**Product**
Vacuum suction cup gripper frame for a six-axis robot.

**Who needs it and why**
A small steel fabricator loads long flat parts into a fenced weld cell by hand. The robot should take over. One frame is needed this year.

**The parts to lift**
- Flat steel, 6 mm thick, 1,200 × 350 mm and up to 20 kg.
- Some have an 80 mm band along one long edge stepped down by up to 12 mm. It ends 100 mm short of each end.
- Cut-outs vary, so every suction point must shift at least 10 mm either way along the part, by hand.

**Holding**
- Robot acceleration up to 3 g in any direction.
- If air or vacuum is lost with the robot at rest, the part must not fall.
- After release, no more than 20 N of pull may remain on the part.
- A 200 N knock on any gripping point must not bend anything.

**Limits**
- 1,250 × 400 × 160 mm as first set, hoses included.
- Mass up to 25 kg.
- Above the coupling face, nothing but the coupling and its modules within 180 mm of the robot's axis.

**Must fit**
- The arm's ATI QC-210 master plate with its air and signal modules. The matching tool half is bought: flange ISO 9409-1-125-6-M10, 160 mm across, eight G1/8 air outlets.
- Supply from the arm: 5 to 6 bar, −60 kPa, 24 V DC. Valves and pressure switches stay on the arm.

**Duty and surroundings**
- About 500 picks a day.
- Indoors, with grinding dust and stray spatter. The tool is away from the part while the arc burns.

**Maker**
A small machine-building shop. No moulds or dies for a single frame. One fitter assembles it with hand tools and no setting gauge.

## Design

**1. What one grip has to carry**

The part weighs 20 × 9.81 = 196 N. Accelerated upward at 3 g, and with gravity, it pulls 20 × 4 × 9.81 = 785 N. Sideways it pushes 589 N. A 200 N knock at a cup is a separate case, and it turns out to size the thin pieces.

**2. Two tubes under a short plate**

A single 1,100 × 340 × 10 aluminium plate weighs 10 kg and fixes every cup in place. A 405 × 255 × 10 centre plate with two 40 × 3 tubes weighs 4.7 kg, or about 7 kg with clamps, and cups can slide along it. I take the tubes, 1,016 mm long and 170 mm apart.

With the whole 785 N at one end, each tube bends by 785/2 × 0.334 m = 131 N m at the outer clamp. Over 3,000 mm³ that is 44 MPa. With the load shared between the ends, the tips sag 0.6 mm. A 30 × 3 tube would sag 1.5 mm and leave less room for hoses inside.

**3. Sixteen cups that follow a step**

A 70 mm flat ribbed cup is rated at 190 N. Sixteen give 3,040 N, 3.9 times the worst downward pull. They are piped as four zones of four, so a torn cup costs one zone and leaves 2,280 N. That is still 2.9 times in sum, though the loss lies at one corner and some of the other cups then carry more than their share.

Bellows cups could follow the 12 mm step, but they sway at 3 g. I put flat cups on sprung stems with 15 mm of travel. The spring sits inside the stem, away from dust. Its rate is 79,000 × 0.7⁴ / (8 × 7.1³ × 14) = 0.47 N/mm, which gives 6 N with the stem out and 12 N at the working height.

A knock at the cup's lip bends the hollow plunger by 200 N × 61 mm = 12.2 N m. Over 52 mm³ that is 234 MPa, so the plunger is hardened stainless steel, which also suits the sliding.

**4. A hold that outlives the air**

Check valves only hold vacuum while every lip seals. Electromagnets let go when the power does. Permanent magnets need neither, if they can be moved away to release.

Each magnet therefore rides on a piston driven by air both ways, with no return spring. If the air fails after gripping, it stays down. Eight larger modules stand at the frame's ends and four slim ones along the near edge. I estimate 175 N and 85 N each on 6 mm steel, 1,740 N in all, still to be tested.

The magnet feet lie 14.2 mm above the free cup lips. The part meets them with 0.8 mm of stem travel left.

**5. Pulling the magnets off again**

At 5 bar, less a tenth for seal friction:
- the 35 mm piston lifts with 0.9 × 0.5 × 962 mm² = 433 N against 175 N;
- the 24 mm piston lifts with 204 N against 85 N.

A thin foot floor helps the pull, but it takes 6 bar at every release. As clamped discs the floors see 0.75 × 0.6 × 15.4²/1.5² = 47 MPa at the ends and 0.75 × 0.6 × 10.4²/0.8² = 76 MPa at the sides. A rubber bumper stops each magnet 0.4 mm above the floor, so it is never hammered.

A steel backing joins the magnet's poles, so little field reaches the part once the magnet is 15 mm up.

**6. Level ends without a gauge**

Two pins through the inner clamps fix each tube's position and rotation. A pin in each end block enters a slot in the tube's end, and two dowels place each end plate.

Pinching the block on the tube draws its halves together. A plate with two round dowel holes might then not go on, so one dowel and the two upper screws pass through slots 1 mm longer than they are wide.

**7. What the fitter can move**

Each pair of cups hangs on a bracket held by two U-bolts. Slackened, it slides and turns. Split blocks would do the same with more milling.

A knock across the tube bends the 3 mm bracket by 200 N × 72.5 mm = 14.5 N m. Across the U-bolt holes that is 14,500 / 40.5 mm³ = 358 MPa. 6061 yields near 275 MPa, so the bracket is 7075, near 480.

The side magnets sit on slotted plates with 15 mm of height adjustment, for the stepped edge.

**8. Meeting the bought coupling**

Six countersunk M10 screws go in from below, so the coupling is never taken apart. At 25 N m each clamps with 25 / (0.2 × 0.010) = 12.5 kN. The worst one sees 785 × 0.536 / (3 × 0.0625) = 2.2 kN, plus 0.3 kN of direct pull from part and tool together.

The coupling arrives with finished pin holes, and two round pins would bind on any error in their spacing. One round dowel locates it and a diamond pin opposite only sets its angle. The 4 mm floor of the adapter ring leaves room for that pin's 3.5 mm collar.

**9. Eight outlets, fifty-two hoses**

Four outlets feed the vacuum zones. The other four are grip and release for the left and right magnets, shared out by two manifolds. Trunks are 6 mm and branches 4 mm.

The end magnets' hoses run inside the tubes, entering through lined windows. Hoses to the brackets lie in bows with slack for the whole slide and 20° of turn. For more turn they are unplugged.

**Making one frame**
- Centre plate, clamps, blocks, saddles, straps, collars, manifolds: milled 6061.
- Tubes: sawn, milled and reamed.
- Brackets, end plates and side plates: laser-cut sheet. Each end plate's dowel hole and slot are machined in one set-up.
- Magnet bodies: milled and bored 6061, hard-anodised, bores polished.
- Feet, pistons, magnet backings, discs, sleeves, plungers, stem bolts, adapter ring: turned.
- U-bolts: bent rod. Stem springs: coiled wire. Keepers: milled stainless steel.
- Hose liners: powder-printed PA12, which needs no mould.
- Bumpers and friction rings: laser-cut nitrile.
- Bought: coupling half, cups, magnets, seals, fittings, screws, pins.

**Assembly and service**
1. Press the pins into the plate, lay on the adapter ring and coupling, and bolt from below.
2. Fit the manifolds and lay the trunks before the far tube covers their way.
3. Clamp the tubes. Pinch the end blocks at 3 N m, then fit the end plates at 4 N m.
4. Add the end modules, side modules, brackets and stems.
5. Plug in the hoses, level the cups and side magnets against a flat workpiece, and test for leaks and loss of air.

A cup comes off with one screw. A magnet foot unscrews from below; on a side module its collar comes off first.

**Check against the brief**
The frame is not released until the bends of its hoses, the robot's braking and the jolt when the cups catch a dropped part are settled.
- *Part size:* met. The cups span 342 mm across, inside 350, and the end modules 1,120 mm along.
- *20 kg at 3 g, vertical:* to be tested. With the stems pushed in, the magnets carry the part: an estimated 1,740 N, less 198 N of stem springs, against 785 N. Should they let go, it drops 14.2 mm before the cups catch it. On their stops they hold 3.9 times the 785 N as a steady load, but the jolt has to be worked out before release.
- *3 g sideways:* to be tested. At a friction of 0.2 the cups give 608 N and the magnets about 270 N, against 589 N.
- *Air or vacuum lost at rest:* to be tested. An estimated 1,740 N faces 196 N of weight and 198 N of stem springs. The magnets alone would not stop a slide at 3 g. If vacuum fails in motion, the switches on the arm must therefore brake the robot no harder than the magnets' tested hold allows, and a trial before release must show that this comes soon enough.
- *Pull after release:* to be tested. The estimate is 17 N against 20, a thin margin.
- *Stepped edge:* met in height. The side magnets drop 15 mm, and cups on a 12 mm step are still pressed in by 2.2 mm. Across the band it stays open: the cups leave 4 mm to the part's edge and 6 mm to the step. The buyer must say how true the parts lie and how wide the step's bend is.
- *Cup shift:* met. The tightest bracket moves 12.5 mm one way.
- *200 N knock:* to be tested on the first bracket. 358 MPa leaves out local peaks at the holes. The 1 mm crown of the saddle beneath is the other thin place. For a knock on a magnet foot, the 4 mm end and side plates are still to be calculated.
- *Size:* met. 1,120 × 358 × 134 mm with hoses, and under 150 high with the stems pushed in.
- *Space round the wrist:* met. The nearest hose loop stays about 220 mm away with its bracket slid fully inward.
- *Mass:* estimated at 20 kg, to be weighed.
- *Coupling and supply:* met by the bought half. Its moment rating is to be confirmed with its maker.
- *500 picks a day:* to be tested. The side feet's 0.8 mm floors are the pieces to watch.
- *Dust and spatter:* dust is to be tested, spatter is not met until the hoses are proved. They are the weak spot, though each one just unplugs. Spatter can burn through plain clear polyurethane, so all of them are flame-retardant, spatter-resistant polyurethane. This may be stiffer, so every bend has to be tried with it, down to a radius of 12 mm on the branches and 18 mm on the trunks.
- *No setting gauge:* met for the end magnets, which pins and dowels level. Side modules and cup brackets can turn on their tubes, so the fitter has to level them against a flat workpiece before tightening. The sprung stems take up small errors at the cups.
- *No moulds, hand tools only:* no made piece needs a mould or die. Screws and feet turn with hand tools; pressing in the dowels by hand is to be tried on the first plate.

design.py (build123d, millimetres) builds the pieces and their assembly, and ends with product, the parts list, where each made piece names the folder of its shop programs. Its other words: bodies: what moves as one, the first standing still; joins: how the copies of a body hold; joints: a tree, each at 0 in the pose drawn; holds_by: the pair that keeps a setting, or hand, or load; stops: copies that meet at the end of a range; springs: their two ends; cables: drawn only; order: each copy with the way it comes from, and how far; show: about six seconds of the product at work; stands: false if it is held, hung or bolted down; mounted: what a wall, door or bench holds; part_of: the larger machine; carries: the load of its use; yearly: how many are made in a year; spec: the ratings, loads, sizes and flows of such a product; turn: leaves its place by turning; drives: what moves each axis; tools: tool points with their payload. Part 1 of 3:

FILE: design.py
"""Weld-cell gripper: a tube frame with 16 suction cups on sprung stems, 12 air-switched magnets and the bought tool half of a changer."""

from math import cos, hypot, pi, radians, sin, sqrt, tan
from typing import NamedTuple

from build123d import *


# ---------------------------------------------------------------- frame
TUBE_D = 40  # drawn precision tube, h9
TUBE_WALL = 3
TUBE_Y, TUBE_Z = 85, 50
TUBE_END = 508
TUBE_WINDOW_L, TUBE_WINDOW_H, TUBE_WINDOW_R = 52, 20, 5  # the end magnets' hoses enter the tube here, between two clamps
LINER_WALL, LINER_PLAY, LINER_LIP, LINER_EDGE = 1.5, 0.3, 1, 0.5  # liners keep the hoses off the metal's edges
TUBE_SADDLE_H = 10
PIN_D, PIN_PRESS, PIN_PLAY, PIN_SEAT = 4, 0.03, 0.05, 6  # dowels that clock tubes, end blocks and end plates
TUBE_PIN_L, PIN_L, PLATE_PIN_L, PIN_HOLE_DEPTH = 16, 12, 10, 7.5

PLATE_L, PLATE_W, PLATE_T = 405, 255, 10
PLATE_Z = 76
PLATE_TOP = PLATE_Z + PLATE_T
SPARE_ROWS_X, SPARE_PITCH, SPARE_COUNT = (158, 194), 18, 6
STAND_HOLE_X, STAND_HOLE_Y, STAND_HOLE_D = 146, -112, 9
RELIEF_L, RELIEF_W, RELIEF_R, RELIEF_DEPTH = 76, 28, 6, 1.5  # under the plate, where the trunks cross above the far tube

CLAMP_X = (101, 186.5)
TUBE_WINDOW_X = sum(CLAMP_X) / 2
CLAMP_L, CLAMP_W = 32, 85
CLAMP_GAP = 1
CLAMP_BOLT_Y = 28.5
SADDLE_H = PLATE_Z - TUBE_Z
CAP_H, CAP_SIDE, CAP_BEVEL = 25.5, 7, 17
CAP_SEAT = 11
KEEPER_L, KEEPER_W, KEEPER_H, KEEPER_CLIP = 35, 15, 7, 4
KEEPER_SCREW_Y, KEEPER_RECESS, KEEPER_RECESS_W, KEEPER_RECESS_L = 8, 3, 10, 14

BLOCK_L, BLOCK_W, BLOCK_BELOW, BLOCK_ABOVE = 32, 56, 24, 34
BLOCK_BORE, BLOCK_SLIT = 40.03, 1.5
PINCH_X, PINCH_Z, PINCH_RECESS = 10, 27, 6
BLOCK_SCREW_Y, BLOCK_SCREW_Z = 21, 18
BLOCK_DOWEL_Y, BLOCK_DOWEL_Z = 23.5, -9
END_PLATE_W, END_PLATE_T, END_PLATE_BELOW, END_PLATE_ABOVE = 162, 4, 30, 36
END_PLATE_CLIP, END_PLATE_R = 15, 1
PINCH_FLOAT = 1  # the pinch screws draw the block's halves together, so the end plate has short slots for one dowel and the upper screws
END_HOSE_HOLE, END_HOSE_Z, END_LINER_D = 20, -3, 23

# ---------------------------------------------------------------- brackets, stems and cups
NEAR_BRACKET_X, FAR_BRACKET_X = (304, 439), (256, 391)
BRACKET_L, BRACKET_W, BRACKET_T, BRACKET_R = 136, 38, 3, 14
BRACKET_SADDLE_L, BRACKET_SADDLE_W, BRACKET_CROWN = 34, 56, 1
WING_Y, WING_ROOT, WING_Z = 41, 27, 5  # a wing of the saddle shares the vacuum out to the bracket's two stems
WING_GALLERY_Y, WING_GALLERY_Z, WING_PORT_X, WING_OUTLET_X = 33, 12.5, 10, 11.5
BRACKET_Z = TUBE_Z + TUBE_D / 2 + BRACKET_CROWN
U_BOLT_X, U_BOLT_D, U_BOLT_LEG, U_BOLT_THREAD, U_BOLT_TIP = 11.5, 5, 32, 15, 0.5
U_BOLT_R = (TUBE_D + U_BOLT_D) / 2
STEM_Y = 51
STEM_STROKE = 15

SLEEVE_Z, SLEEVE_D, SLEEVE_L = 61, 14, 28
SLEEVE_PLAIN = 3
SLEEVE_LIP = 3  # the plunger runs in the sleeve's bore and the bolt in its lip, both greased: 26 mm of guide
STEM_NUT_AF, STEM_NUT_H = 17, 4
PLUNGER_Z, PLUNGER_D, PLUNGER_AF, PLUNGER_HEX_H = 18, 10, 16, 11
PLUNGER_COLLAR_D, PLUNGER_COLLAR_H, PLUNGER_COLLAR_BEVEL = 15.6, 3.5, 1.5
PLUNGER_L = SLEEVE_Z + SLEEVE_L - SLEEVE_LIP - STEM_STROKE - PLUNGER_Z
PLUNGER_SPIGOT_L, PLUNGER_RELIEF_D = 9, 8.6  # M10 x 1
PLUNGER_CUP_D, PLUNGER_CUP_DEPTH = 8.2, 18  # the spring stands in this bore
SLIDE_PLAY = 0.05
BOLT_HEAD_D, BOLT_HEAD_H = 11.5, 17
CARTRIDGE_D, CARTRIDGE_SEAT, CARTRIDGE_THREAD, CARTRIDGE_PITCH, CARTRIDGE_L = 9, 4, 8, 0.75, 8  # the hose plugs into the bolt's head; M8 x 0.75
PORT_THREAD_END, PORT_DEPTH, PORT_PLAY = 9.2, 10.5, 0.2
BOLT_D, BOLT_THREAD_L, BOLT_RELIEF_D, BOLT_RELIEF_L, BOLT_BORE = 6, 6, 4, 1.5, 2.6
BOLT_PILOT_L = 3  # centres the bolt in the plunger
SPRING_Z = PLUNGER_Z + PLUNGER_L - PLUNGER_CUP_DEPTH
BOLT_SHANK_L = SLEEVE_Z + SLEEVE_L - SPRING_Z
SPRING_D, SPRING_WIRE, SPRING_COILS, SPRING_FREE = 7.8, 0.7, 14, 45
SPRING_L = BOLT_SHANK_L - SLEEVE_LIP
DISC_D, DISC_T, DISC_EDGE = 42, 4.5, 0.8
DISC_BOSS_D = 16
CUP_D, CUP_RIM, CUP_RIM_R, CUP_NECK_D, CUP_SHOULDER = 70, 3, 2.5, 38, 11.5
CUP_H = PLUNGER_Z - DISC_T
CUP_LIP, CUP_ROOF, CUP_ROOF_D = 1.5, 8.2, 26  # the screw squeezes the roof by 15%
CUP_BORE = DISC_BOSS_D - 0.5  # stretched over the disc's boss
CUP_RIBS, CUP_RIB_L, CUP_RIB_W, CUP_RIB_Z = 6, 10, 2, 5
CUP_SCREW_HEAD_D, CUP_SCREW_HEAD_H, CUP_SCREW_L = 22, 2, 8

# ---------------------------------------------------------------- magnet modules, parts in common
MAGNET_STROKE = 15
MAGNET_GAP = 0.4  # between the lowered magnet and the foot's floor
MAGNET_CLEAR, MAGNET_HOLE, FLOOR_R = 0.8, 3, 0.8
BACKING_PLAY, BACKING_PIN_L, BACKING_EDGE = 0.1, 3, 0.3  # the steel backing joins the magnet's two poles, so that little field reaches a released part
BUMPER_T, BUMPER_PLAY = 1, 0.2  # 90 Shore A; ends the grip stroke on the foot at 4 MPa
VENT_W, VENT_DEPTH = 2, 1  # lets air under the piston where it sits on the foot
PISTON_PLAY, PISTON_EDGE = 0.4, 0.5
SEAL_CORD, SEAL_DEPTH, SEAL_GROOVE_W = 2.5, 2.2, 3.4  # squeezed 12%; runs in pneumatic grease, in a bore polished to Ra 0.4 after anodising
SEAL_STRETCH, SEAL_LEAD_D, SEAL_LEAD_L = 0.1, 0.9, 1.6  # each ring is eased into its bore by a cone of 16 degrees
BAND_T, BAND_W, BAND_GROOVE_W, BAND_PLAY = 1.5, 5.8, 6, 0.15
END_PAD_D, SIDE_PAD_D, PAD_T = 16, 10, 1.5
FOOT_CORD, FOOT_SEAL_DEPTH, FOOT_SEAL_W = 1.5, 1.2, 2.2
RING_T, RING_RECESS, RING_PLAY = 1.5, 1.2, 0.4

# ---------------------------------------------------------------- end magnets
END_Z, END_Y = 20, 55.5
END_W, END_H, END_R = 48, 57, 4
END_X = TUBE_END + END_PLATE_T + END_W / 2
END_RIB_W, END_RIB_H, END_SLOT = 24, 1.5, 3
END_LINE_X, END_LINE_W, END_LINE_DEPTH = -6.5, 1.5, 0.6
END_FLUTE_W, END_FLUTE_L, END_FLUTE_R, END_FLUTE_DEPTH = 8, 45, 3, 1.5
END_TOP_HOLES, END_CENTRE_D, END_CENTRE_DEPTH = 37, 8, 3
END_SCREW_Y, END_SCREW_ROWS = 12, (13.5, 27.5, 41.5)
END_SPARE_PORTS = (19.5, 41.5)  # plugged, and not drilled through to the bore
END_RELEASE_Z, END_GRIP_Z = 13, 48  # seal and band cross neither port, in use or on their way in
PLUG_D, PLUG_H, PLUG_L = 7.5, 1.5, 3.5
PORT_FACE_D, PORT_FACE = 9, 0.3
END_BORE, END_BORE_DEPTH, END_RELIEF_D, END_RELIEF_END = 35, 51, 36, 16
END_THREAD, END_SPIGOT, END_THREAD_END, THREAD_RUN_OUT = 38, 8, 9.5, 1.5  # M38 x 1
END_FOOT_D, END_FOOT_H = 46, 5.5
END_FLOOR, END_RING_BORE = 1.5, 37
END_SPANNER_D, END_SPANNER_DEPTH = 2.5, 3  # holes in the flange's rim for a hook spanner
END_MAGNET_D, END_MAGNET_H, END_BACKING_H = 30, 8, 9  # 175 N through floor and ring on 6 mm steel, 2 N when raised
END_BAND_Z, END_SEAL_Z, END_LAND_Z, END_CROWN_D = 36, 42.5, 45.5, 20  # piston raised
END_MAGNET_Z = -END_FOOT_H + END_FLOOR + MAGNET_GAP + MAGNET_STROKE
END_PISTON_Z = END_SPIGOT + BUMPER_T + MAGNET_STROKE

# ---------------------------------------------------------------- side magnets
SIDE_X, SIDE_Z = (241, 375), 36
SIDE_W, SIDE_R = 33, 4
SIDE_PLATE_W, SIDE_PLATE_T, SIDE_PLATE_H, SIDE_PLATE_R, SIDE_PLATE_Z = 63, 4, 76, 3, 20
SIDE_CROWN = 2  # of the saddle between tube and plate
SIDE_PLATE_Y = -TUBE_Y - TUBE_D / 2 - SIDE_CROWN
SIDE_Y = SIDE_PLATE_Y - SIDE_PLATE_T - SIDE_W / 2
SIDE_TRAVEL, SIDE_SLOT_X, SIDE_SLOT_W = 15, 26, 5.5
SIDE_SLOT_L = SIDE_TRAVEL + 5
SIDE_WINDOW_W, SIDE_WINDOW_H, SIDE_WINDOW_R = 26, 9.5, 3
BARREL_H, HEAD_H = 48, 11
SEAM_Z, SEAM_W, SEAM_DEPTH = 14, 0.5, 0.3
HEAD_SPIGOT, HEAD_PLAY, HEAD_SEAL_Z = 5, 0.05, -2.8  # the head is centred in the bore and screwed down metal to metal
TIE_XY = SIDE_W / 2 - SIDE_R
TIE_RECESS = 3
BASE_PORT_Z = 9
HEAD_SPARE_X, HEAD_SPARE_Z, HEAD_CENTRE_D = 5.5, 7.5, 6
SIDE_PORT_X, SIDE_PORT_Z, HEAD_PASSAGE = 7, 4, 2.5
GALLERY_D, GALLERY_Y, GALLERY_END = 3, -13.2, 13  # leads the release air down the wall
GALLERY_CORD, GALLERY_SEAT_D, GALLERY_SEAT = 1, 5.1, 0.8
NOTCH_D, NOTCH_H, NOTCH_PAST = 12, 3, 0.8  # a keyseat cutter opens the gallery to the room under the piston
SIDE_SCREW_X, SIDE_SCREW_ROWS = 8.3, (20, 40)
SIDE_BORE, SIDE_THREAD, SIDE_SPIGOT, SIDE_THREAD_END, SIDE_CORE_END = 24, 27, 6.5, 8, 13.5  # M27 x 1
SIDE_FOOT_D, SIDE_FOOT_H = 30, 21.5
SIDE_FLOOR, SIDE_RING_BORE = 0.8, 24.5
SIDE_MAGNET_D, SIDE_MAGNET_H, SIDE_BACKING_H = 20, 10, 22  # 85 N through floor and ring on 6 mm steel, 0.3 N when raised
SIDE_BAND_Z, SIDE_SEAL_Z, SIDE_LAND_Z, SIDE_CROWN_D = 32, 38, 41, 14  # piston raised
SIDE_MAGNET_Z = -SIDE_FOOT_H + SIDE_FLOOR + MAGNET_GAP + MAGNET_STROKE
SIDE_PISTON_Z = SIDE_SPIGOT + BUMPER_T + MAGNET_STROKE
SIDE_CROWN_Z = BARREL_H - HEAD_SPIGOT - PAD_T
COLLAR_Z, COLLAR_H, COLLAR_W, COLLAR_FRONT, COLLAR_BACK, COLLAR_CLIP = -13.5, 7, 35, 18, 16, 4
COLLAR_SET_X, COLLAR_SCREW = 5.5, (-13.5, 12)
STRAP_T, STRAP_SCREW_Z, STRAP_HALF_H, STRAP_R, STRAP_GAP = 8, 24.5, 29, 25, 1

# ---------------------------------------------------------------- changer, tool half
# The robot carries an ATI QC-210 master plate. Its tool plate is bought from the same maker, with the air and signal modules fitted.
# Race, bushings, air seats and contacts fit the master as sold; the gripper meets only the flange and the air outlets. The unit is drawn by its outside
CHANGER_Z, CHANGER_W, CHANGER_H, CHANGER_CLIP = 94, 174, 30, 18
CHANGER_RECESS_D, CHANGER_RECESS = 180, 3
CHANGER_BORE, CHANGER_CONE, CHANGER_EDGE = 110, 6, 0.8
LEDGE_W, LEDGE_DEPTH = 60, 8
FLAT_HOLES_X, FLAT_HOLES_Z = (34, 65.5), (15.5, 21, 26.5)
BUSHING_XY, BUSHING_D, BUSHING_BORE, BUSHING_L = 68, 20, 15, 16
TEACH_HOLE_XY, TEACH_HOLE_D = 71.5, 5
RACE_D, RACE_BORE, RACE_T, RACE_PLAY = 164, 114, 12, 0.1
RACE_ENTRY, RACE_LAND, RACE_CONE = 1.5, 6, 5
RACE_SCREWS, RACE_FIRST_SCREW, RACE_SCREW_R, RACE_SINK_D = 12, 22.5, 70, 15
FLANGE_D, FLANGE_CIRCLE, CHANGER_BOLTS, FLANGE_THREAD, DOWEL_D = 160, 125, 6, 10, 10  # the tool plate's flange, ISO 9409-1-125-6-M10, centred on its outside (h8); dowel holes H7
FLANGE_THREAD_DEPTH, FLANGE_DOWEL_DEPTH = 17, 12
CHANGER_BOLT_L, CHANGER_SINK_D = 30, 22.6  # the bolts go in from below, flush with the plate, where the trunks pass
DOWEL_ANGLE, DOWEL_L = 90, 24
DOWEL_PRESS, DOWEL_PLAY, DOWEL_PASS = 0.03, 0.015, 0.4  # in plate, changer and adapter ring
DIAMOND_D, DIAMOND_L, DIAMOND_LAND, DIAMOND_FLANK = 9.93, 10, 2, 30  # the dowel places the changer, and the head of the diamond pin opposite only clocks it
DIAMOND_SHANK_L, DIAMOND_COLLAR_D, DIAMOND_COLLAR_H = 9, 13, 3.5  # the collar seats on the plate and is captive under the changer's flange
ADAPTER_SEAT, ADAPTER_PLAY, ADAPTER_GAP = 4, 0.1, 0.2  # the flange centres the ring and bears on its floor; the rim stays clear of the tool plate
ADAPTER_D, ADAPTER_STEPS = 170, ((FLANGE_D + ADAPTER_PLAY, ADAPTER_SEAT), (98, 2), (86, 0))
ADAPTER_T = CHANGER_Z + CHANGER_RECESS - ADAPTER_GAP - PLATE_TOP
MODULE_W, TONGUE_W, TONGUE_PLAY, TONGUE_R = 106, 44, 0.4, 3
MODULE_SCREW_X, MODULE_SCREW_Z = 25, 14.5
MODULE_EDGE = 0.6
INDEX_W, INDEX_DEPTH = 1, 0.3  # marks the front of race and adapter ring

AIR_L, AIR_PITCH, AIR_ROWS, AIR_SEAT_D, AIR_SEAT_DEPTH, AIR_PORT_D = 42, 12.4, (13, 25.5), 13, 1.5, 4
AIR_THREAD, AIR_THREAD_PITCH, AIR_THREAD_DEPTH = 9.73, 0.907, 8  # outlets G1/8, ISO 228
AIR_OUTLET_ROWS = (7, 15)  # staggered like the seats, so that the elbows clear each other
AIR_SCREW_X, AIR_SCREW_Z, AIR_SCREW_RECESS = 37, 24, 10
AIR_X = [(k - 3.5) * AIR_PITCH for k in range(8)]

SIGNAL_BASE_L, SIGNAL_NOTCH_W, SIGNAL_NOTCH_R = 22, 58, 105
SPOT_D, TONGUE_SPOT, HOUSING_FRONT_SPOT, HOUSING_TOP_SPOT = 3, (2.5, -17), (-33, 14), (-33, 38)
SPOT_DEPTH, TOP_SPOT_DEPTH = 4, 0.5
HOUSING_L, HOUSING_W, COVER_T = 37, 84, 4
HOUSING_BACK, POCKET_W, POCKET_H, POCKET_R = 4, 68, 22, 4.5
CONTACT_X, CONTACT_Y, CONTACT_D = -14, 21, 20
CONTACT_SEAT_D, CONTACT_SEAT = CONTACT_D + 0.1, 2.5
COVER_SCREW_Y, COVER_SCREW_Z, COVER_RECESS, COVER_NOTCH_R = 38, 11, 2, 3.5
WINDOW_Y, WINDOW_W, WINDOW_H, WINDOW_T = -15, 32, 12, 3.5
SOCKET_Y, SOCKET_FLANGE, SOCKET_FLANGE_T, SOCKET_D, SOCKET_L, SOCKET_HOLES = 21, 26, 3, 23, 14, 19.8

# ---------------------------------------------------------------- plumbing
# All hoses are black polyurethane, flame-retardant and spatter-resistant
MANIFOLD_IN, MANIFOLD_OUT, MANIFOLD_W, MANIFOLD_H = -43, 31, 30, 38  # one for each end's six magnets; its ends, from the middle of the tubes' windows
RELEASE_ROW, GRIP_ROW = TUBE_Z - 6, TUBE_Z + 6
MANIFOLD_COLUMNS = {GRIP_ROW: (-21, 7), RELEASE_ROW: (-7, 21)}  # staggered, so that a finger reaches every collar from below
MANIFOLD_END_Y, MANIFOLD_SCREW_X, MANIFOLD_SCREW_Y = 7, -36, 9
MANIFOLD_GROOVE = 6.5  # carries the near cups' trunk
MANIFOLD_Z = PLATE_Z - MANIFOLD_H
BRANCH_D, BRANCH_BEND, BRANCH_FITTING_D, BRANCH_FITTING_L = 4, 12.1, 8, 14  # 4 x 2.5
TRUNK_D, TRUNK_BEND, TRUNK_FITTING_D, TRUNK_FITTING_L = 6, 18.1, 10, 16  # 6 x 4
ELBOW_AXIS, ELBOW_REACH, FITTING_THREAD_L, HOSE_INSERT = 11, 17, 4, 3
TRUNK_ELBOW_D, TRUNK_ELBOW_REACH, TRUNK_ELBOW_THREAD_L = 13, 20, 6  # G1/8
LOOP_BEND, LOOP_RISER_Y, LOOP_TOP = 15, 80, 132  # each stem's hose stands in a loop that rolls with the stroke
BOW_BEND, BOW_ANGLE = 30, 20  # hoses reach each bracket in a bow, which flattens as it slides and its elbows swivel
FEED_BOWS, LINK_BOWS = {-1: 55, 1: 50}, {-1: 45, 1: 70}  # from the elbow to the bow's corner, on the near and the far tube
FEED_DROP_X = 255  # the near feed stays level up to here
END_HOSE_SPREAD, END_HOSE_LEAD, LANE_CHANGE, FITTING_LEAD, SIDE_HOSE_Y = 3, 15, 40, 5, -50
CROSSING_Z, CROSSING_RUN, CROSSING_RISE, TRUNK_DIP = TUBE_Z + TUBE_D / 2 + TRUNK_D / 2 + 0.5, 7, 20, 66  # the trunks cross above the far tube, away from the work

SIDES = (-1, 1)
UP, DOWN, LEFT, RIGHT, FRONT, BACK = (0, 0, 1), (0, 0, -1), (-1, 0, 0), (1, 0, 0), (0, -1, 0), (0, 1, 0)
STANDING, HANGING = (Align.CENTER, Align.CENTER, Align.MIN), (Align.CENTER, Align.CENTER, Align.MAX)
PITCH = {2.5: 0.45, 3: 0.5, 4: 0.7, 5: 0.8, 6: 1, 8: 1.25, 10: 1.5, AIR_THREAD: AIR_THREAD_PITCH}  # ISO 261 coarse, and G1/8
TAP_DRILL = {2.5: 2.05, 3: 2.5, 4: 3.3, 5: 4.2, 6: 5, 8: 6.8, 10: 8.5}
CLEARANCE = {2.5: 2.9, 3: 3.4, 4: 4.5, 5: 5.5, 6: 6.6, 8: 9, 10: 11}  # ISO 273 medium
DRILL_POINT = 118
LEAD_IN = 0.4


# ================================================================ holes
class Drilling(NamedTuple):
    """A hole from its mouth along way. Depths count from the mouth; a blind hole ends in the drill's point."""

    at: tuple
    way: tuple
    d: float
    depth: float
    through: bool = False
    thread: float = 0
    thread_depth: float = 0
    recess_d: float = 0
    recess: float = 0
    sink_d: float = 0
    reamed: bool = False


def clear_hole(at, way, m, depth, **more):
    return Drilling(at, way, CLEARANCE[m], depth, through=True, **more)


def tapped_through(at, way, m, depth, **more):
    return Drilling(at, way, TAP_DRILL[m], depth, through=True, thread=m, thread_depth=depth, **more)


def tapped_blind(at, way, m, thread_depth, depth=None, **more):
    return Drilling(at, way, TAP_DRILL[m], depth or thread_depth + 2 * PITCH[m], thread=m, thread_depth=thread_depth, **more)


def facing(at, way):
    """A place at a point, with its z axis along way."""
    return Location(Plane(at, x_dir=BACK if way[0] else RIGHT, z_dir=way))


def cut_holes(holes):
    """Cuts the holes in the part that is being built, all of one kind at a time."""
    kinds = {}
    for hole in holes:
        kinds.setdefault(hole._replace(at=None, way=None), []).append(facing(hole.at, hole.way))
    for hole, places in kinds.items():
        with Locations(*places):
            Cylinder(hole.d / 2, hole.depth, align=STANDING, mode=Mode.SUBTRACT)
            if hole.thread:
                Cylinder(hole.thread / 2, hole.thread_depth, align=STANDING, mode=Mode.SUBTRACT)
            if hole.recess:
                Cylinder(hole.recess_d / 2, hole.recess, align=STANDING, mode=Mode.SUBTRACT)
            if hole.sink_d:
                with Locations((0, 0, hole.recess)):
                    Cone(hole.sink_d / 2, hole.d / 2, (hole.sink_d - hole.d) / 2, align=STANDING, mode=Mode.SUBTRACT)
            if not hole.through:
                with Locations((0, 0, hole.depth)):
                    Cone(hole.d / 2, 0, hole.d / 2 / tan(radians(DRILL_POINT / 2)), align=STANDING, mode=Mode.SUBTRACT)


def pin_hole(at, way, depth=None, pressed=False):
    """Reamed for a dowel: through that depth, or blind."""
    return Drilling(at, way, PIN_D - PIN_PRESS if pressed else PIN_D + PIN_PLAY, depth or PIN_HOLE_DEPTH, through=bool(depth), reamed=True)


def lead_in(d, align):
    """Chamfers the mouth of a bore that runs up (STANDING) or down (HANGING) from the current place."""
    Cone(*(d / 2 + LEAD_IN, d / 2)[:: 1 if align == STANDING else -1], LEAD_IN, align=align, mode=Mode.SUBTRACT)


def polar(radius, angle, z=0):
    return radius * cos(radians(angle)), radius * sin(radians(angle)), z


def half_section(points):
    """Half the section of a round piece, from (diameter, z) corners."""
    with BuildSketch(Plane.XZ, mode=Mode.PRIVATE) as section:
        Polygon(*[(d / 2, z) for d, z in points], align=None)
    return section.sketch


def clipped_square(width, height, clip):
    x, y = width / 2, height / 2
    return [(x - clip, -y), (x, clip - y), (x, y - clip), (x - clip, y), (clip - x, y), (-x, y - clip), (-x, clip - y), (clip - x, -y)]


CHANGER_BOLT_ANGLES = [k * 360 / CHANGER_BOLTS for k in range(CHANGER_BOLTS)]
DOWEL_ANGLES = [DOWEL_ANGLE, DOWEL_ANGLE + 180]
RACE_SCREW_ANGLES = [RACE_FIRST_SCREW + k * 360 / RACE_SCREWS for k in range(RACE_SCREWS)]
CLAMPS = [(s * x, t) for t in SIDES for s in SIDES for x in CLAMP_X]

# ================================================================ frame
PLATE_HOLES = [
    *[tapped_through((s * x, (k - (SPARE_COUNT - 1) / 2) * SPARE_PITCH, PLATE_T), DOWN, 6, PLATE_T) for s in SIDES for x in SPARE_ROWS_X for k in range(SPARE_COUNT)],
    *[tapped_through((s * (TUBE_WINDOW_X + MANIFOLD_SCREW_X), t * MANIFOLD_SCREW_Y, PLATE_T), DOWN, 5, PLATE_T) for s in SIDES for t in SIDES],
    *[pin_hole((s * CLAMP_X[0], t * TUBE_Y, 0), UP, pressed=True) for s in SIDES for t in SIDES],
    *[tapped_through((x, t * (TUBE_Y - CLAMP_BOLT_Y), PLATE_T), DOWN, 8, PLATE_T) for x, t in CLAMPS],
    *[clear_hole((x, t * (TUBE_Y + CLAMP_BOLT_Y), PLATE_T), DOWN, 8, PLATE_T) for x, t in CLAMPS],
    *[clear_hole((x, t * (TUBE_Y + KEEPER_SCREW_Y), PLATE_T), DOWN, 5, PLATE_T) for x, t in CLAMPS],
    *[Drilling((s * STAND_HOLE_X, STAND_HOLE_Y, PLATE_T), DOWN, STAND_HOLE_D, PLATE_T, through=True) for s in SIDES],
    *[Drilling(polar(FLANGE_CIRCLE / 2, a, PLATE_T), DOWN, DOWEL_D - DOWEL_PRESS, PLATE_T, through=True, reamed=True) for a in DOWEL_ANGLES],
]
PLATE_SUNK_HOLES = [clear_hole(polar(FLANGE_CIRCLE / 2, a), UP, FLANGE_THREAD, PLATE_T, sink_d=CHANGER_SINK_D) for a in CHANGER_BOLT_ANGLES]


def make_centre_plate():
    with BuildPart() as plate:
        with BuildSketch():
            Rectangle(PLATE_L, PLATE_W)
        extrude(amount=PLATE_T)
        with BuildSketch():
            with Locations((0, TUBE_Y)):
                RectangleRounded(RELIEF_L, RELIEF_W, RELIEF_R)
        extrude(amount=RELIEF_DEPTH, mode=Mode.SUBTRACT)
        cut_holes(PLATE_HOLES + PLATE_SUNK_HOLES)
    return plate.part


TUBE_HOLES = [pin_hole((s * CLAMP_X[0], 0, TUBE_D / 2), DOWN, TUBE_WALL + 0.5) for s in SIDES]
TUBE_SLOT_W, TUBE_SLOT_L = PIN_D + PIN_PLAY, BLOCK_L / 2 + PIN_D  # takes the end block's pin


def frame_tube(inboard):
    with BuildPart() as tube:
        with BuildSketch(Plane.YZ):
            Circle(TUBE_D / 2)
            Circle(TUBE_D / 2 - TUBE_WALL, mode=Mode.SUBTRACT)
        extrude(amount=TUBE_END, both=True)
        with BuildSketch(Plane.XZ):
            with GridLocations(2 * TUBE_WINDOW_X, 0, 2, 1):
                RectangleRounded(TUBE_WINDOW_L, TUBE_WINDOW_H, TUBE_WINDOW_R)
        extrude(amount=TUBE_D, dir=inboard, mode=Mode.SUBTRACT)
        with BuildSketch(Plane.XZ):
            with GridLocations(2 * TUBE_END, 0, 2, 1):
                SlotOverall(2 * TUBE_SLOT_L, TUBE_SLOT_W)
        extrude(amount=TUBE_D, dir=BACK, mode=Mode.SUBTRACT)
        cut_holes(TUBE_HOLES)
    return tube.part


def make_near_tube():
    return frame_tube(BACK)


def make_far_tube():
    return frame_tube(FRONT)


def make_window_liner():
    """Lines the window in the tube's wall, flush outside. The tube lies along x."""
    with BuildPart() as liner:
        with BuildSketch():
            for inset, mode in ((LINER_PLAY / 2, Mode.ADD), (LINER_WALL, Mode.SUBTRACT)):
                RectangleRounded(TUBE_WINDOW_L - 2 * inset, TUBE_WINDOW_H - 2 * inset, TUBE_WINDOW_R - inset, mode=mode)
        extrude(amount=TUBE_D / 2)
        with BuildSketch(Plane.YZ):
            Circle((TUBE_D - LINER_PLAY) / 2)
            Circle(TUBE_D / 2 - TUBE_WALL - LINER_LIP, mode=Mode.SUBTRACT)
        extrude(amount=TUBE_WINDOW_L, both=True, mode=Mode.INTERSECT)
        fillet([edge for face in liner.faces() for wire in face.inner_wires() for edge in wire.edges()], LINER_EDGE)
    return liner.part


def make_end_liner():
    with BuildPart() as liner:
        Cylinder((END_HOSE_HOLE - LINER_PLAY) / 2, END_PLATE_T + LINER_LIP, align=HANGING)
        Cylinder(END_LINER_D / 2, LINER_LIP, align=STANDING)
        Hole(END_HOSE_HOLE / 2 - LINER_WALL)
        fillet(liner.edges().filter_by(GeomType.CIRCLE).sort_by(SortBy.RADIUS)[:2], LINER_EDGE)
    return liner.part


def tube_saddle(length, width, crown, back, holes):
    """Backs a plate where screws draw it onto the tube. The tube lies along x; back is the outline behind the seat, from below upward."""
    top = TUBE_D / 2 + crown
    low = top - TUBE_SADDLE_H
    with BuildPart() as saddle:
        with BuildSketch(Plane.YZ):
            Polygon((-width / 2, top), (-width / 2, low), (sqrt((TUBE_D / 2) ** 2 - low**2), low), *back, (back[-1][0], top), align=None)
            Circle(TUBE_D / 2, mode=Mode.SUBTRACT)
        extrude(amount=length / 2, both=True)
        cut_holes(holes)
    return saddle.part


SADDLE_HOLES = [
    *[clear_hole((0, t * CLAMP_BOLT_Y, SADDLE_H), DOWN, 8, SADDLE_H - CLAMP_GAP) for t in SIDES],
    tapped_through((0, KEEPER_SCREW_Y, SADDLE_H), DOWN, 5, 10),
    pin_hole((0, 0, SADDLE_H), DOWN, SADDLE_H - TUBE_D / 2 + 0.5),
]


def make_clamp_saddle():
    with BuildPart() as saddle:
        with BuildSketch(Plane.YZ):
            with Locations((0, CLAMP_GAP)):
                Rectangle(CLAMP_W, SADDLE_H - CLAMP_GAP, align=(Align.CENTER, Align.MIN))
            Circle(TUBE_D / 2, mode=Mode.SUBTRACT)
        extrude(amount=CLAMP_L / 2, both=True)
        cut_holes(SADDLE_HOLES)
    return saddle.part


CAP_OUTLINE = [(CLAMP_W / 2, 0), (-CLAMP_W / 2, 0), (-CLAMP_W / 2, -CAP_SIDE), (CAP_BEVEL - CLAMP_W / 2, -CAP_H), (CLAMP_W / 2 - CAP_BEVEL, -CAP_H), (CLAMP_W / 2, -CAP_SIDE)]
CAP_HOLES = [clear_hole((0, t * CLAMP_BOLT_Y, -CAP_H), UP, 8, CAP_H, recess_d=14, recess=CAP_H - CAP_SEAT) for t in SIDES]


def make_clamp_cap():
    with BuildPart() as cap:
        with BuildSketch(Plane.YZ):
            Polygon(*CAP_OUTLINE, align=None)
            Circle(TUBE_D / 2, mode=Mode.SUBTRACT)
        extrude(amount=CLAMP_L / 2, both=True)
        cut_holes(CAP_HOLES)
    return cap.part


KEEPER_SPAN = CLAMP_BOLT_Y - KEEPER_SCREW_Y
KEEPER_HOLES = [
    clear_hole((0, KEEPER_SPAN / 2, KEEPER_H), DOWN, 8, KEEPER_H),
    clear_hole((0, -KEEPER_SPAN / 2, KEEPER_H), DOWN, 5, KEEPER_H),
]
KEEPER_RECESS_Y = (KEEPER_RECESS_L - KEEPER_RECESS_W - KEEPER_SPAN) / 2


def make_keeper():
    with BuildPart() as keeper:
        with BuildSketch():
            Polygon(*clipped_square(KEEPER_W, KEEPER_L, KEEPER_CLIP), align=None)
        extrude(amount=KEEPER_H)
        with BuildSketch(Plane.XY.offset(KEEPER_H)):
            with Locations((0, KEEPER_RECESS_Y)):
                SlotOverall(KEEPER_RECESS_L, KEEPER_RECESS_W, rotation=90)
        extrude(amount=-KEEPER_RECESS, mode=Mode.SUBTRACT)
        cut_holes(KEEPER_HOLES)
    return keeper.part


BLOCK_SCREWS = [(t * BLOCK_SCREW_Y, u * BLOCK_SCREW_Z) for t in SIDES for u in SIDES]
BLOCK_DOWELS = [(t * BLOCK_DOWEL_Y, BLOCK_DOWEL_Z) for t in SIDES]
BLOCK_HOLES = [
    *[pin_hole((BLOCK_L / 2, y, z), LEFT, BLOCK_L, pressed=True) for y, z in BLOCK_DOWELS],
    pin_hole((0, BLOCK_W / 2, 0), FRONT, (BLOCK_W - TUBE_D) / 2 + 0.5, pressed=True),
    *[tapped_through((BLOCK_L / 2, y, z), LEFT, 5, BLOCK_L) for y, z in BLOCK_SCREWS],
    *[clear_hole((s * PINCH_X, -BLOCK_W / 2, PINCH_Z), BACK, 5, BLOCK_W / 2, recess_d=10, recess=PINCH_RECESS) for s in SIDES],
    *[tapped_through((s * PINCH_X, BLOCK_W / 2, PINCH_Z), FRONT, 5, BLOCK_W / 2) for s in SIDES],
]


def make_end_block():
    with BuildPart() as block:
        with BuildSketch(Plane.YZ):
            with Locations((0, -BLOCK_BELOW)):
                Rectangle(BLOCK_W, BLOCK_BELOW + BLOCK_ABOVE, align=(Align.CENTER, Align.MIN))
            Circle(BLOCK_BORE / 2, mode=Mode.SUBTRACT)
        extrude(amount=BLOCK_L / 2, both=True)
        chamfer(block.edges().filter_by(GeomType.CIRCLE), LEAD_IN)
        Box(BLOCK_L, BLOCK_SLIT, BLOCK_ABOVE, align=STANDING, mode=Mode.SUBTRACT)
        cut_holes(BLOCK_HOLES)
    return block.part


END_PLATE_OUTLINE = [
    (-END_PLATE_W / 2, -END_PLATE_BELOW), (END_PLATE_W / 2, -END_PLATE_BELOW), (END_PLATE_W / 2, END_PLATE_ABOVE - END_PLATE_CLIP),
    (END_PLATE_W / 2 - END_PLATE_CLIP, END_PLATE_ABOVE), (END_PLATE_CLIP - END_PLATE_W / 2, END_PLATE_ABOVE), (-END_PLATE_W / 2, END_PLATE_ABOVE - END_PLATE_CLIP),
]
END_SCREWS = [(t * END_Y + u * END_SCREW_Y, END_Z + z - TUBE_Z) for t in SIDES for u in SIDES for z in END_SCREW_ROWS]
END_PLATE_HOLES = [pin_hole((*BLOCK_DOWELS[0], END_PLATE_T), DOWN, END_PLATE_T)]
LOWER_BLOCK_SCREWS, UPPER_BLOCK_SCREWS = BLOCK_SCREWS[::2], BLOCK_SCREWS[1::2]
DOWEL_SLOT = (PIN_D + PIN_PLAY + PINCH_FLOAT, PIN_D + PIN_PLAY)
SCREW_SLOT = (CLEARANCE[5] + PINCH_FLOAT, CLEARANCE[5])


def make_end_plate():
    with BuildPart() as plate:
        with BuildSketch() as blank:
            Polygon(*END_PLATE_OUTLINE, align=None)
            fillet(blank.vertices(), END_PLATE_R)
            with Locations(*LOWER_BLOCK_SCREWS):
                Circle(CLEARANCE[5] / 2, mode=Mode.SUBTRACT)
            with Locations(*UPPER_BLOCK_SCREWS):
                SlotOverall(*SCREW_SLOT, mode=Mode.SUBTRACT)
            with Locations(BLOCK_DOWELS[1]):
                SlotOverall(*DOWEL_SLOT, mode=Mode.SUBTRACT)
            with Locations(*END_SCREWS):
                Circle(CLEARANCE[4] / 2, mode=Mode.SUBTRACT)
            with Locations((0, END_HOSE_Z)):
                Circle(END_HOSE_HOLE / 2, mode=Mode.SUBTRACT)
        extrude(amount=END_PLATE_T)
        cut_holes(END_PLATE_HOLES)
    return plate.part


# ================================================================ brackets, stems and cups
U_BOLT_LEGS = [(s * U_BOLT_X, t * U_BOLT_R) for s in SIDES for t in SIDES]
BRACKET_STEM_HOLE = SLEEVE_D + 0.4


def make_cup_bracket():
    with BuildPart() as bracket:
        with BuildSketch():
            RectangleRounded(BRACKET_W, BRACKET_L, BRACKET_R)
            with GridLocations(0, 2 * STEM_Y, 1, 2):
                Circle(BRACKET_STEM_HOLE / 2, mode=Mode.SUBTRACT)
            with Locations(*U_BOLT_LEGS):
                Circle(CLEARANCE[U_BOLT_D] / 2, mode=Mode.SUBTRACT)
        extrude(amount=BRACKET_T)
    return bracket.part


WING_PLUG_L = 4
WING_HOLES = [
    *[tapped_blind((s * WING_OUTLET_X, WING_Y, WING_GALLERY_Z), FRONT, 5, 5.2, depth=WING_Y - WING_GALLERY_Y) for s in SIDES],
    *[tapped_blind((s * WING_PORT_X, WING_GALLERY_Y, WING_Z), UP, 6, 5.5, depth=WING_GALLERY_Z - WING_Z + 1) for s in SIDES],
    tapped_blind((-BRACKET_SADDLE_L / 2, WING_GALLERY_Y, WING_GALLERY_Z), RIGHT, 4, 7.2, depth=BRACKET_SADDLE_L / 2 + WING_OUTLET_X + 1),
]
U_BOLT_HOLES = [clear_hole((x, y, BRACKET_Z - TUBE_Z), DOWN, U_BOLT_D, BRACKET_Z - TUBE_Z - WING_Z) for x, y in U_BOLT_LEGS]
BRACKET_SADDLE = (BRACKET_SADDLE_L, BRACKET_SADDLE_W, BRACKET_CROWN, [(WING_ROOT, WING_Z), (WING_Y, WING_Z)], U_BOLT_HOLES + WING_HOLES)


def make_bracket_saddle():
    return tube_saddle(*BRACKET_SADDLE)


def make_u_bolt():
    with BuildPart() as bolt:
        with BuildLine(Plane.YZ):
            Line((-U_BOLT_R, U_BOLT_LEG), (-U_BOLT_R, 0))
            ThreePointArc((-U_BOLT_R, 0), (0, -U_BOLT_R), (U_BOLT_R, 0))
            Line((U_BOLT_R, 0), (U_BOLT_R, U_BOLT_LEG))
        with BuildSketch(Plane.XY.offset(U_BOLT_LEG)):
            with Locations((0, -U_BOLT_R)):
                Circle(U_BOLT_D / 2)
        sweep()
        chamfer(bolt.edges().group_by(Axis.Z)[-1], U_BOLT_TIP)
    return bolt.part


SLEEVE_OUTSIDE = [(SLEEVE_D - 0.6, 0), (SLEEVE_D, 0.3), (SLEEVE_D, SLEEVE_L - 0.7), (SLEEVE_D - 1.4, SLEEVE_L)]  # M14 x 1
SLEEVE_INSIDE = [(PLUNGER_D + 0.6, 0), (PLUNGER_D, 0.3), (PLUNGER_D, SLEEVE_L - SLEEVE_LIP), (BOLT_D, SLEEVE_L - SLEEVE_LIP), (BOLT_D, SLEEVE_L)]


def make_stem_sleeve():
    with BuildPart() as sleeve:
        revolve(half_section(SLEEVE_OUTSIDE + SLEEVE_INSIDE[::-1]), Axis.Z)
    return sleeve.part


PLUNGER_COLLAR_TOP = PLUNGER_HEX_H + PLUNGER_COLLAR_H
PLUNGER_SHAFT = [
    (PLUNGER_D - 1, PLUNGER_L), (PLUNGER_D - SLIDE_PLAY, PLUNGER_L - 1), (PLUNGER_D - SLIDE_PLAY, PLUNGER_COLLAR_TOP), (PLUNGER_COLLAR_D - 2 * PLUNGER_COLLAR_BEVEL, PLUNGER_COLLAR_TOP),
    (PLUNGER_COLLAR_D, PLUNGER_COLLAR_TOP - PLUNGER_COLLAR_BEVEL), (PLUNGER_COLLAR_D, PLUNGER_HEX_H),
]
PLUNGER_SPIGOT = [(PLUNGER_D - 1.4, -PLUNGER_SPIGOT_L), (PLUNGER_D, 0.7 - PLUNGER_SPIGOT_L), (PLUNGER_D, -2), (PLUNGER_RELIEF_D, -2), (PLUNGER_RELIEF_D, 0)]
PLUNGER_SEAT_Z = PLUNGER_L - PLUNGER_CUP_DEPTH
PLUNGER_CUP_THREAD, PLUNGER_BOLT_THREAD = CUP_SCREW_L + 2, BOLT_THREAD_L + 2

PLUNGER_THREAD_Z = PLUNGER_SEAT_Z - BOLT_PILOT_L


def make_stem_plunger():
    with BuildPart() as plunger:
        with BuildSketch():
            RegularPolygon(PLUNGER_AF / 2, 6, major_radius=False)
        extrude(amount=PLUNGER_HEX_H)
        revolve(half_section([(0, PLUNGER_L), *PLUNGER_SHAFT, (0, PLUNGER_HEX_H)]), Axis.Z)
        revolve(half_section([(0, -PLUNGER_SPIGOT_L), *PLUNGER_SPIGOT, (0, 0)]), Axis.Z)
        with Locations((0, 0, PLUNGER_L)):
            Cylinder(PLUNGER_CUP_D / 2, PLUNGER_CUP_DEPTH, align=HANGING, mode=Mode.SUBTRACT)
        with Locations((0, 0, PLUNGER_SEAT_Z)):
            Cylinder(BOLT_D / 2, BOLT_PILOT_L, align=HANGING, mode=Mode.SUBTRACT)
        with Locations((0, 0, PLUNGER_THREAD_Z)):
            Cylinder(5 / 2, PLUNGER_BOLT_THREAD, align=HANGING, mode=Mode.SUBTRACT)
        cut_holes([Drilling((0, 0, -PLUNGER_SPIGOT_L), UP, TAP_DRILL[5], PLUNGER_SPIGOT_L + PLUNGER_L, through=True, thread=5, thread_depth=PLUNGER_CUP_THREAD)])
    return plunger.part


BOLT_SHOULDER = -BOLT_SHANK_L - BOLT_PILOT_L
BOLT_TIP = BOLT_SHOULDER - BOLT_THREAD_L
BOLT_SHANK = [
    (4, BOLT_TIP), (5, BOLT_TIP + 0.5), (5, BOLT_SHOULDER - BOLT_RELIEF_L), (BOLT_RELIEF_D, BOLT_SHOULDER - BOLT_RELIEF_L), (BOLT_RELIEF_D, BOLT_SHOULDER),
    (BOLT_D - SLIDE_PLAY, BOLT_SHOULDER), (BOLT_D - SLIDE_PLAY, 0),
]
BOLT_HEAD = [(BOLT_HEAD_D, 0), (BOLT_HEAD_D, BOLT_HEAD_H - 0.6), (BOLT_HEAD_D - 1.2, BOLT_HEAD_H)]
PORT_SEAT_Z, PORT_THREAD_Z, PORT_FLOOR_Z = (BOLT_HEAD_H - depth for depth in (CARTRIDGE_SEAT, PORT_THREAD_END, PORT_DEPTH))
PORT_D, PORT_CORE = CARTRIDGE_D + PORT_PLAY, CARTRIDGE_THREAD - CARTRIDGE_PITCH
BOLT_PORT = [(PORT_D, BOLT_HEAD_H), (PORT_D, PORT_SEAT_Z), (CARTRIDGE_THREAD, PORT_SEAT_Z), (CARTRIDGE_THREAD, PORT_THREAD_Z), (PORT_CORE, PORT_THREAD_Z), (PORT_CORE, PORT_FLOOR_Z)]
BOLT_KEY, BOLT_KEY_Z = 3, 3  # hexagon socket under the port, by which the bolt is tightened to 1.5 N m
BOLT_KEY_HOLE = Drilling((0, 0, BOLT_HEAD_H), DOWN, BOLT_KEY, BOLT_HEAD_H - BOLT_KEY_Z + 1)


def make_stem_bolt():
    with BuildPart() as bolt:
        revolve(half_section([(BOLT_BORE, BOLT_TIP), *BOLT_SHANK, *BOLT_HEAD, *BOLT_PORT, (BOLT_BORE, PORT_FLOOR_Z)]), Axis.Z)
        cut_holes([BOLT_KEY_HOLE])
        with BuildSketch(Plane.XY.offset(BOLT_KEY_Z)):
            RegularPolygon(BOLT_KEY / 2, 6, major_radius=False)
        extrude(amount=BOLT_HEAD_H, mode=Mode.SUBTRACT)
    return bolt.part


def make_stem_spring():
    return ring(SPRING_D, SPRING_D - 2 * SPRING_WIRE, SPRING_L)


DISC_OUTSIDE = [
    (DISC_BOSS_D - 1, -PLUNGER_SPIGOT_L), (DISC_BOSS_D, 0.5 - PLUNGER_SPIGOT_L), (DISC_BOSS_D, -DISC_T), (DISC_D - 2 * DISC_EDGE, -DISC_T),
    (DISC_D, DISC_EDGE - DISC_T), (DISC_D, -DISC_EDGE), (DISC_D - 2 * DISC_EDGE, 0),
]


def make_backing_disc():
    with BuildPart() as disc:
        revolve(half_section([(PLUNGER_D, -PLUNGER_SPIGOT_L), *DISC_OUTSIDE, (PLUNGER_D, 0)]), Axis.Z)  # M10 x 1
    return disc.part


def make_cup():
    with BuildPart() as cup:
        with BuildSketch(Plane.XZ) as section:
            outside = [(CUP_D, 0), (CUP_D, CUP_RIM), (CUP_NECK_D, CUP_SHOULDER), (CUP_NECK_D, CUP_H)]
            inside = [(CUP_BORE, CUP_H), (CUP_BORE, CUP_ROOF), (CUP_ROOF_D, CUP_ROOF), (CUP_D - 2 * CUP_LIP, 0)]
            Polygon(*[(d / 2, z) for d, z in outside + inside], align=None)
            fillet(section.vertices().group_by(Axis.X)[-1].sort_by(Axis.Y)[-1], CUP_RIM_R)
        revolve(axis=Axis.Z)
        with Locations((0, 0, CUP_RIB_Z)), PolarLocations((CUP_ROOF_D + CUP_RIB_L) / 2 - 1, CUP_RIBS):
            Box(CUP_RIB_L, CUP_RIB_W, CUP_ROOF - CUP_RIB_Z + 0.2, align=STANDING)
    return cup.part


def make_cup_screw():
    with BuildPart() as screw:
        Cylinder(CUP_SCREW_HEAD_D / 2, CUP_SCREW_HEAD_H, align=HANGING)
        Cylinder(5 / 2, CUP_SCREW_L, align=STANDING)
        with BuildSketch(Plane.XY.offset(-CUP_SCREW_HEAD_H)):
            RegularPolygon(2.5 / 2, 6, major_radius=False)
        extrude(amount=CUP_SCREW_HEAD_H + CUP_SCREW_L, mode=Mode.SUBTRACT)
    return screw.part


# ================================================================ magnet modules
def foot_outside(d, height, thread, spigot, ring_bore):
    """From the gripping face up: rabbet for the friction ring, flange, O-ring groove, thread."""
    groove = thread - 2
    return [
        (ring_bore, -height), (ring_bore, RING_RECESS - height), (d, RING_RECESS - height), (d, 0),
        (groove, 0), (groove, FOOT_SEAL_W), (thread, FOOT_SEAL_W), (thread, spigot - 0.7), (thread - 1.4, spigot),
    ]


def foot_inside(magnet_d, height, floor, spigot):
    bore = magnet_d + MAGNET_CLEAR
    return [(bore + 0.4, spigot), (bore, spigot - 0.2), (bore, floor - height), (0, floor - height)]


def magnet_foot(outside, inside, holes):
    (thread, _), (_, top), (bore, floor) = *outside[-2:], inside[-2]
    with BuildPart() as foot:
        revolve(half_section([(0, outside[0][1]), *outside, *inside]), Axis.Z)
        fillet(foot.edges().filter_by(GeomType.CIRCLE).filter_by(lambda edge: abs(edge.radius - bore / 2) + abs(edge.arc_center.Z - floor) < 0.01), FLOOR_R)
        with Locations((0, 0, top)):
            Box(thread, VENT_W, VENT_DEPTH, align=HANGING, mode=Mode.SUBTRACT)
        cut_holes(holes)
    return foot.part


def piston_outside(bore, crown_d, bottom, band, seal, land, top):
    """From the bumper's face up, and measured from it: band groove, seal groove, crown."""
    d, band_d, seal_d = bore - PISTON_PLAY, bore - 2 * BAND_T, bore - 2 * SEAL_DEPTH
    groove = lambda root, z, width: [(d, z - width / 2), (root, z - width / 2), (root, z + width / 2), (d, z + width / 2)]
    corners = [
        (d, bottom), *groove(band_d, band, BAND_GROOVE_W), *groove(seal_d, seal, SEAL_GROOVE_W),
        (d, land - PISTON_EDGE), (d - 2 * PISTON_EDGE, land), (crown_d, land), (crown_d, top),
    ]
    return [(x, z - bottom) for x, z in corners]


def magnet_piston(outside, magnet_d, seat):
    with BuildPart() as piston:
        revolve(half_section([(0, 0), *outside, (0, outside[-1][1])]), Axis.Z)
        Cylinder((magnet_d + BACKING_PLAY) / 2, seat, align=STANDING, mode=Mode.SUBTRACT)
    return piston.part


def backing_outside(d, height):
    """From the pin that centres the magnet up to the face that sits in the piston."""
    pin = MAGNET_HOLE - BACKING_PLAY
    return [(pin - 2 * BACKING_EDGE, -BACKING_PIN_L), (pin, BACKING_EDGE - BACKING_PIN_L), (pin, 0), (d, 0), (d, height - BACKING_EDGE), (d - 2 * BACKING_EDGE, height)]


def magnet_backing(outside):
    with BuildPart() as backing:
        revolve(half_section([(0, outside[0][1]), *outside, (0, outside[-1][1])]), Axis.Z)
    return backing.part


def foot_seat(thread, thread_end, core_end):
    """A body's bore from below: lead-in, seat of the foot's O-ring, thread, core."""
    mouth = thread - 2 + 2 * FOOT_SEAL_DEPTH
    return [(mouth + 0.6, 0), (mouth, LEAD_IN), (mouth, FOOT_SEAL_W), (thread, FOOT_SEAL_W), (thread, thread_end), (thread - 1, thread_end), (thread - 1, core_end)]


END_CORE_END = END_THREAD_END + THREAD_RUN_OUT
END_INSIDE = [
    *foot_seat(END_THREAD, END_THREAD_END, END_CORE_END), (END_RELIEF_D, END_CORE_END), (END_RELIEF_D, END_RELIEF_END),
    (END_BORE, END_RELIEF_END + SEAL_LEAD_L), (END_BORE, END_BORE_DEPTH),
]
END_WALL = (END_W - END_BORE) / 2
END_HOLES = [
    *[tapped_blind((s * END_TOP_HOLES / 2, t * END_TOP_HOLES / 2, END_H), DOWN, 4, 10, sink_d=6) for s in SIDES for t in SIDES],
    *[tapped_blind((s * END_W / 2, t * END_SCREW_Y, z), (-s, 0, 0), 4, 7.1, depth=8.2) for s in SIDES for t in SIDES for z in END_SCREW_ROWS],
    *[tapped_through((0, END_W / 2, z), FRONT, 5, END_WALL + 0.5) for z in (END_RELEASE_Z, END_GRIP_Z)],
    *[tapped_blind((0, -END_W / 2 - END_RIB_H, z), BACK, 5, 5, depth=6.2, recess_d=PORT_FACE_D, recess=PORT_FACE) for z in END_SPARE_PORTS],
]


def make_end_body():
    with BuildPart() as body:
        with BuildSketch():
            RectangleRounded(END_W, END_W, END_R)
            with Locations((0, -END_W / 2)):
                Rectangle(END_RIB_W, 2 * END_RIB_H)
            with GridLocations(END_RIB_W + END_SLOT, END_W, 2, 2):
                Rectangle(END_SLOT, 2 * END_SLOT, mode=Mode.SUBTRACT)  # sensor slots
        extrude(amount=END_H)
        revolve(half_section([(0, 0), *END_INSIDE, (0, END_BORE_DEPTH)]), Axis.Z, mode=Mode.SUBTRACT)
        with Locations((0, 0, END_H)):
            Cylinder(END_CENTRE_D / 2, END_CENTRE_DEPTH, align=HANGING, mode=Mode.SUBTRACT)
        with BuildSketch(Plane.YZ.offset(END_W / 2), Plane.YZ.offset(END_FLUTE_DEPTH - END_W / 2)):
            with Locations((0, END_H / 2)):
                RectangleRounded(END_FLUTE_W, END_FLUTE_L, END_FLUTE_R)
        extrude(amount=-END_FLUTE_DEPTH, mode=Mode.SUBTRACT)
        with BuildSketch(Plane.XZ.offset(END_W / 2 + END_RIB_H)):
            with Locations((END_LINE_X, END_H / 2)):
                SlotOverall(END_FLUTE_L, END_LINE_W, rotation=90)
        extrude(amount=-END_LINE_DEPTH, mode=Mode.SUBTRACT)
        cut_holes(END_HOLES)
    return body.part


END_FOOT_OUTSIDE = foot_outside(END_FOOT_D, END_FOOT_H, END_THREAD, END_SPIGOT, END_RING_BORE)
END_FOOT_INSIDE = foot_inside(END_MAGNET_D, END_FOOT_H, END_FLOOR, END_SPIGOT)
END_FOOT_HOLES = [Drilling((s * END_FOOT_D / 2, 0, (RING_RECESS - END_FOOT_H) / 2), (-s, 0, 0), END_SPANNER_D, END_SPANNER_DEPTH) for s in SIDES]


def make_end_foot():
    return magnet_foot(END_FOOT_OUTSIDE, END_FOOT_INSIDE, END_FOOT_HOLES)


END_PISTON = piston_outside(END_BORE, END_CROWN_D, END_PISTON_Z, END_BAND_Z, END_SEAL_Z, END_LAND_Z, END_BORE_DEPTH - PAD_T)
END_SEAT = END_MAGNET_Z + END_MAGNET_H + END_BACKING_H - END_PISTON_Z
END_BACKING = backing_outside(END_MAGNET_D, END_BACKING_H)
END_BUMPER = (END_BORE - PISTON_PLAY, END_MAGNET_D + BUMPER_PLAY)


def make_end_piston():
    return magnet_piston(END_PISTON, END_MAGNET_D, END_SEAT)


def make_end_backing():
    return magnet_backing(END_BACKING)


def make_end_bumper():
    return ring(*END_BUMPER, BUMPER_T)


END_RING = (END_FOOT_D - 1, END_RING_BORE + RING_PLAY)


def make_end_friction_ring():
    return ring(*END_RING, RING_T)


TIES = [(s * TIE_XY, t * TIE_XY) for s in SIDES for t in SIDES]
GALLERY = (-SIDE_PORT_X, GALLERY_Y)
NOTCH = tuple(value * (1 + (NOTCH_PAST - NOTCH_D / 2) / hypot(*GALLERY)) for value in GALLERY)
BARREL_INSIDE = [
    *foot_seat(SIDE_THREAD, SIDE_THREAD_END, SIDE_CORE_END), (SIDE_BORE + 2 * LEAD_IN, SIDE_CORE_END), (SIDE_BORE, SIDE_CORE_END + LEAD_IN),
    (SIDE_BORE, BARREL_H - SEAL_LEAD_L), (SIDE_BORE + SEAL_LEAD_D, BARREL_H),
]
BARREL_HOLES = [
    *[tapped_blind((x, y, BARREL_H), DOWN, 3, 9) for x, y in TIES],
    Drilling((*GALLERY, BARREL_H), DOWN, GALLERY_D, BARREL_H - GALLERY_END),
    *[tapped_blind((s * SIDE_SCREW_X, SIDE_W / 2, z), FRONT, 3, 4.8, depth=5.6) for s in SIDES for z in SIDE_SCREW_ROWS],
    tapped_through((-SIDE_W / 2, 0, BASE_PORT_Z), RIGHT, 5, 4.5, recess_d=PORT_FACE_D, recess=PORT_FACE),
]


def make_side_barrel():
    with BuildPart() as barrel:
        with BuildSketch():
            RectangleRounded(SIDE_W, SIDE_W, SIDE_R)
        extrude(amount=BARREL_H)
        revolve(half_section([(0, 0), *BARREL_INSIDE, (0, BARREL_H)]), Axis.Z, mode=Mode.SUBTRACT)
        with Locations((*NOTCH, SIDE_CORE_END)):
            Cylinder(NOTCH_D / 2, NOTCH_H, align=HANGING, mode=Mode.SUBTRACT)
        with BuildSketch(Plane.XY.offset(SEAM_Z)):
            Rectangle(2 * SIDE_W, 2 * SIDE_W)
            RectangleRounded(SIDE_W - 2 * SEAM_DEPTH, SIDE_W - 2 * SEAM_DEPTH, SIDE_R - SEAM_DEPTH, mode=Mode.SUBTRACT)
        extrude(amount=SEAM_W, mode=Mode.SUBTRACT)
        cut_holes(BARREL_HOLES)
    return barrel.part


HEAD_SEAL_ROOT = SIDE_BORE - 2 * FOOT_SEAL_DEPTH
HEAD_SPIGOT_D, HEAD_GROOVE = SIDE_BORE - HEAD_PLAY, (HEAD_SEAL_Z - FOOT_SEAL_W / 2, HEAD_SEAL_Z + FOOT_SEAL_W / 2)
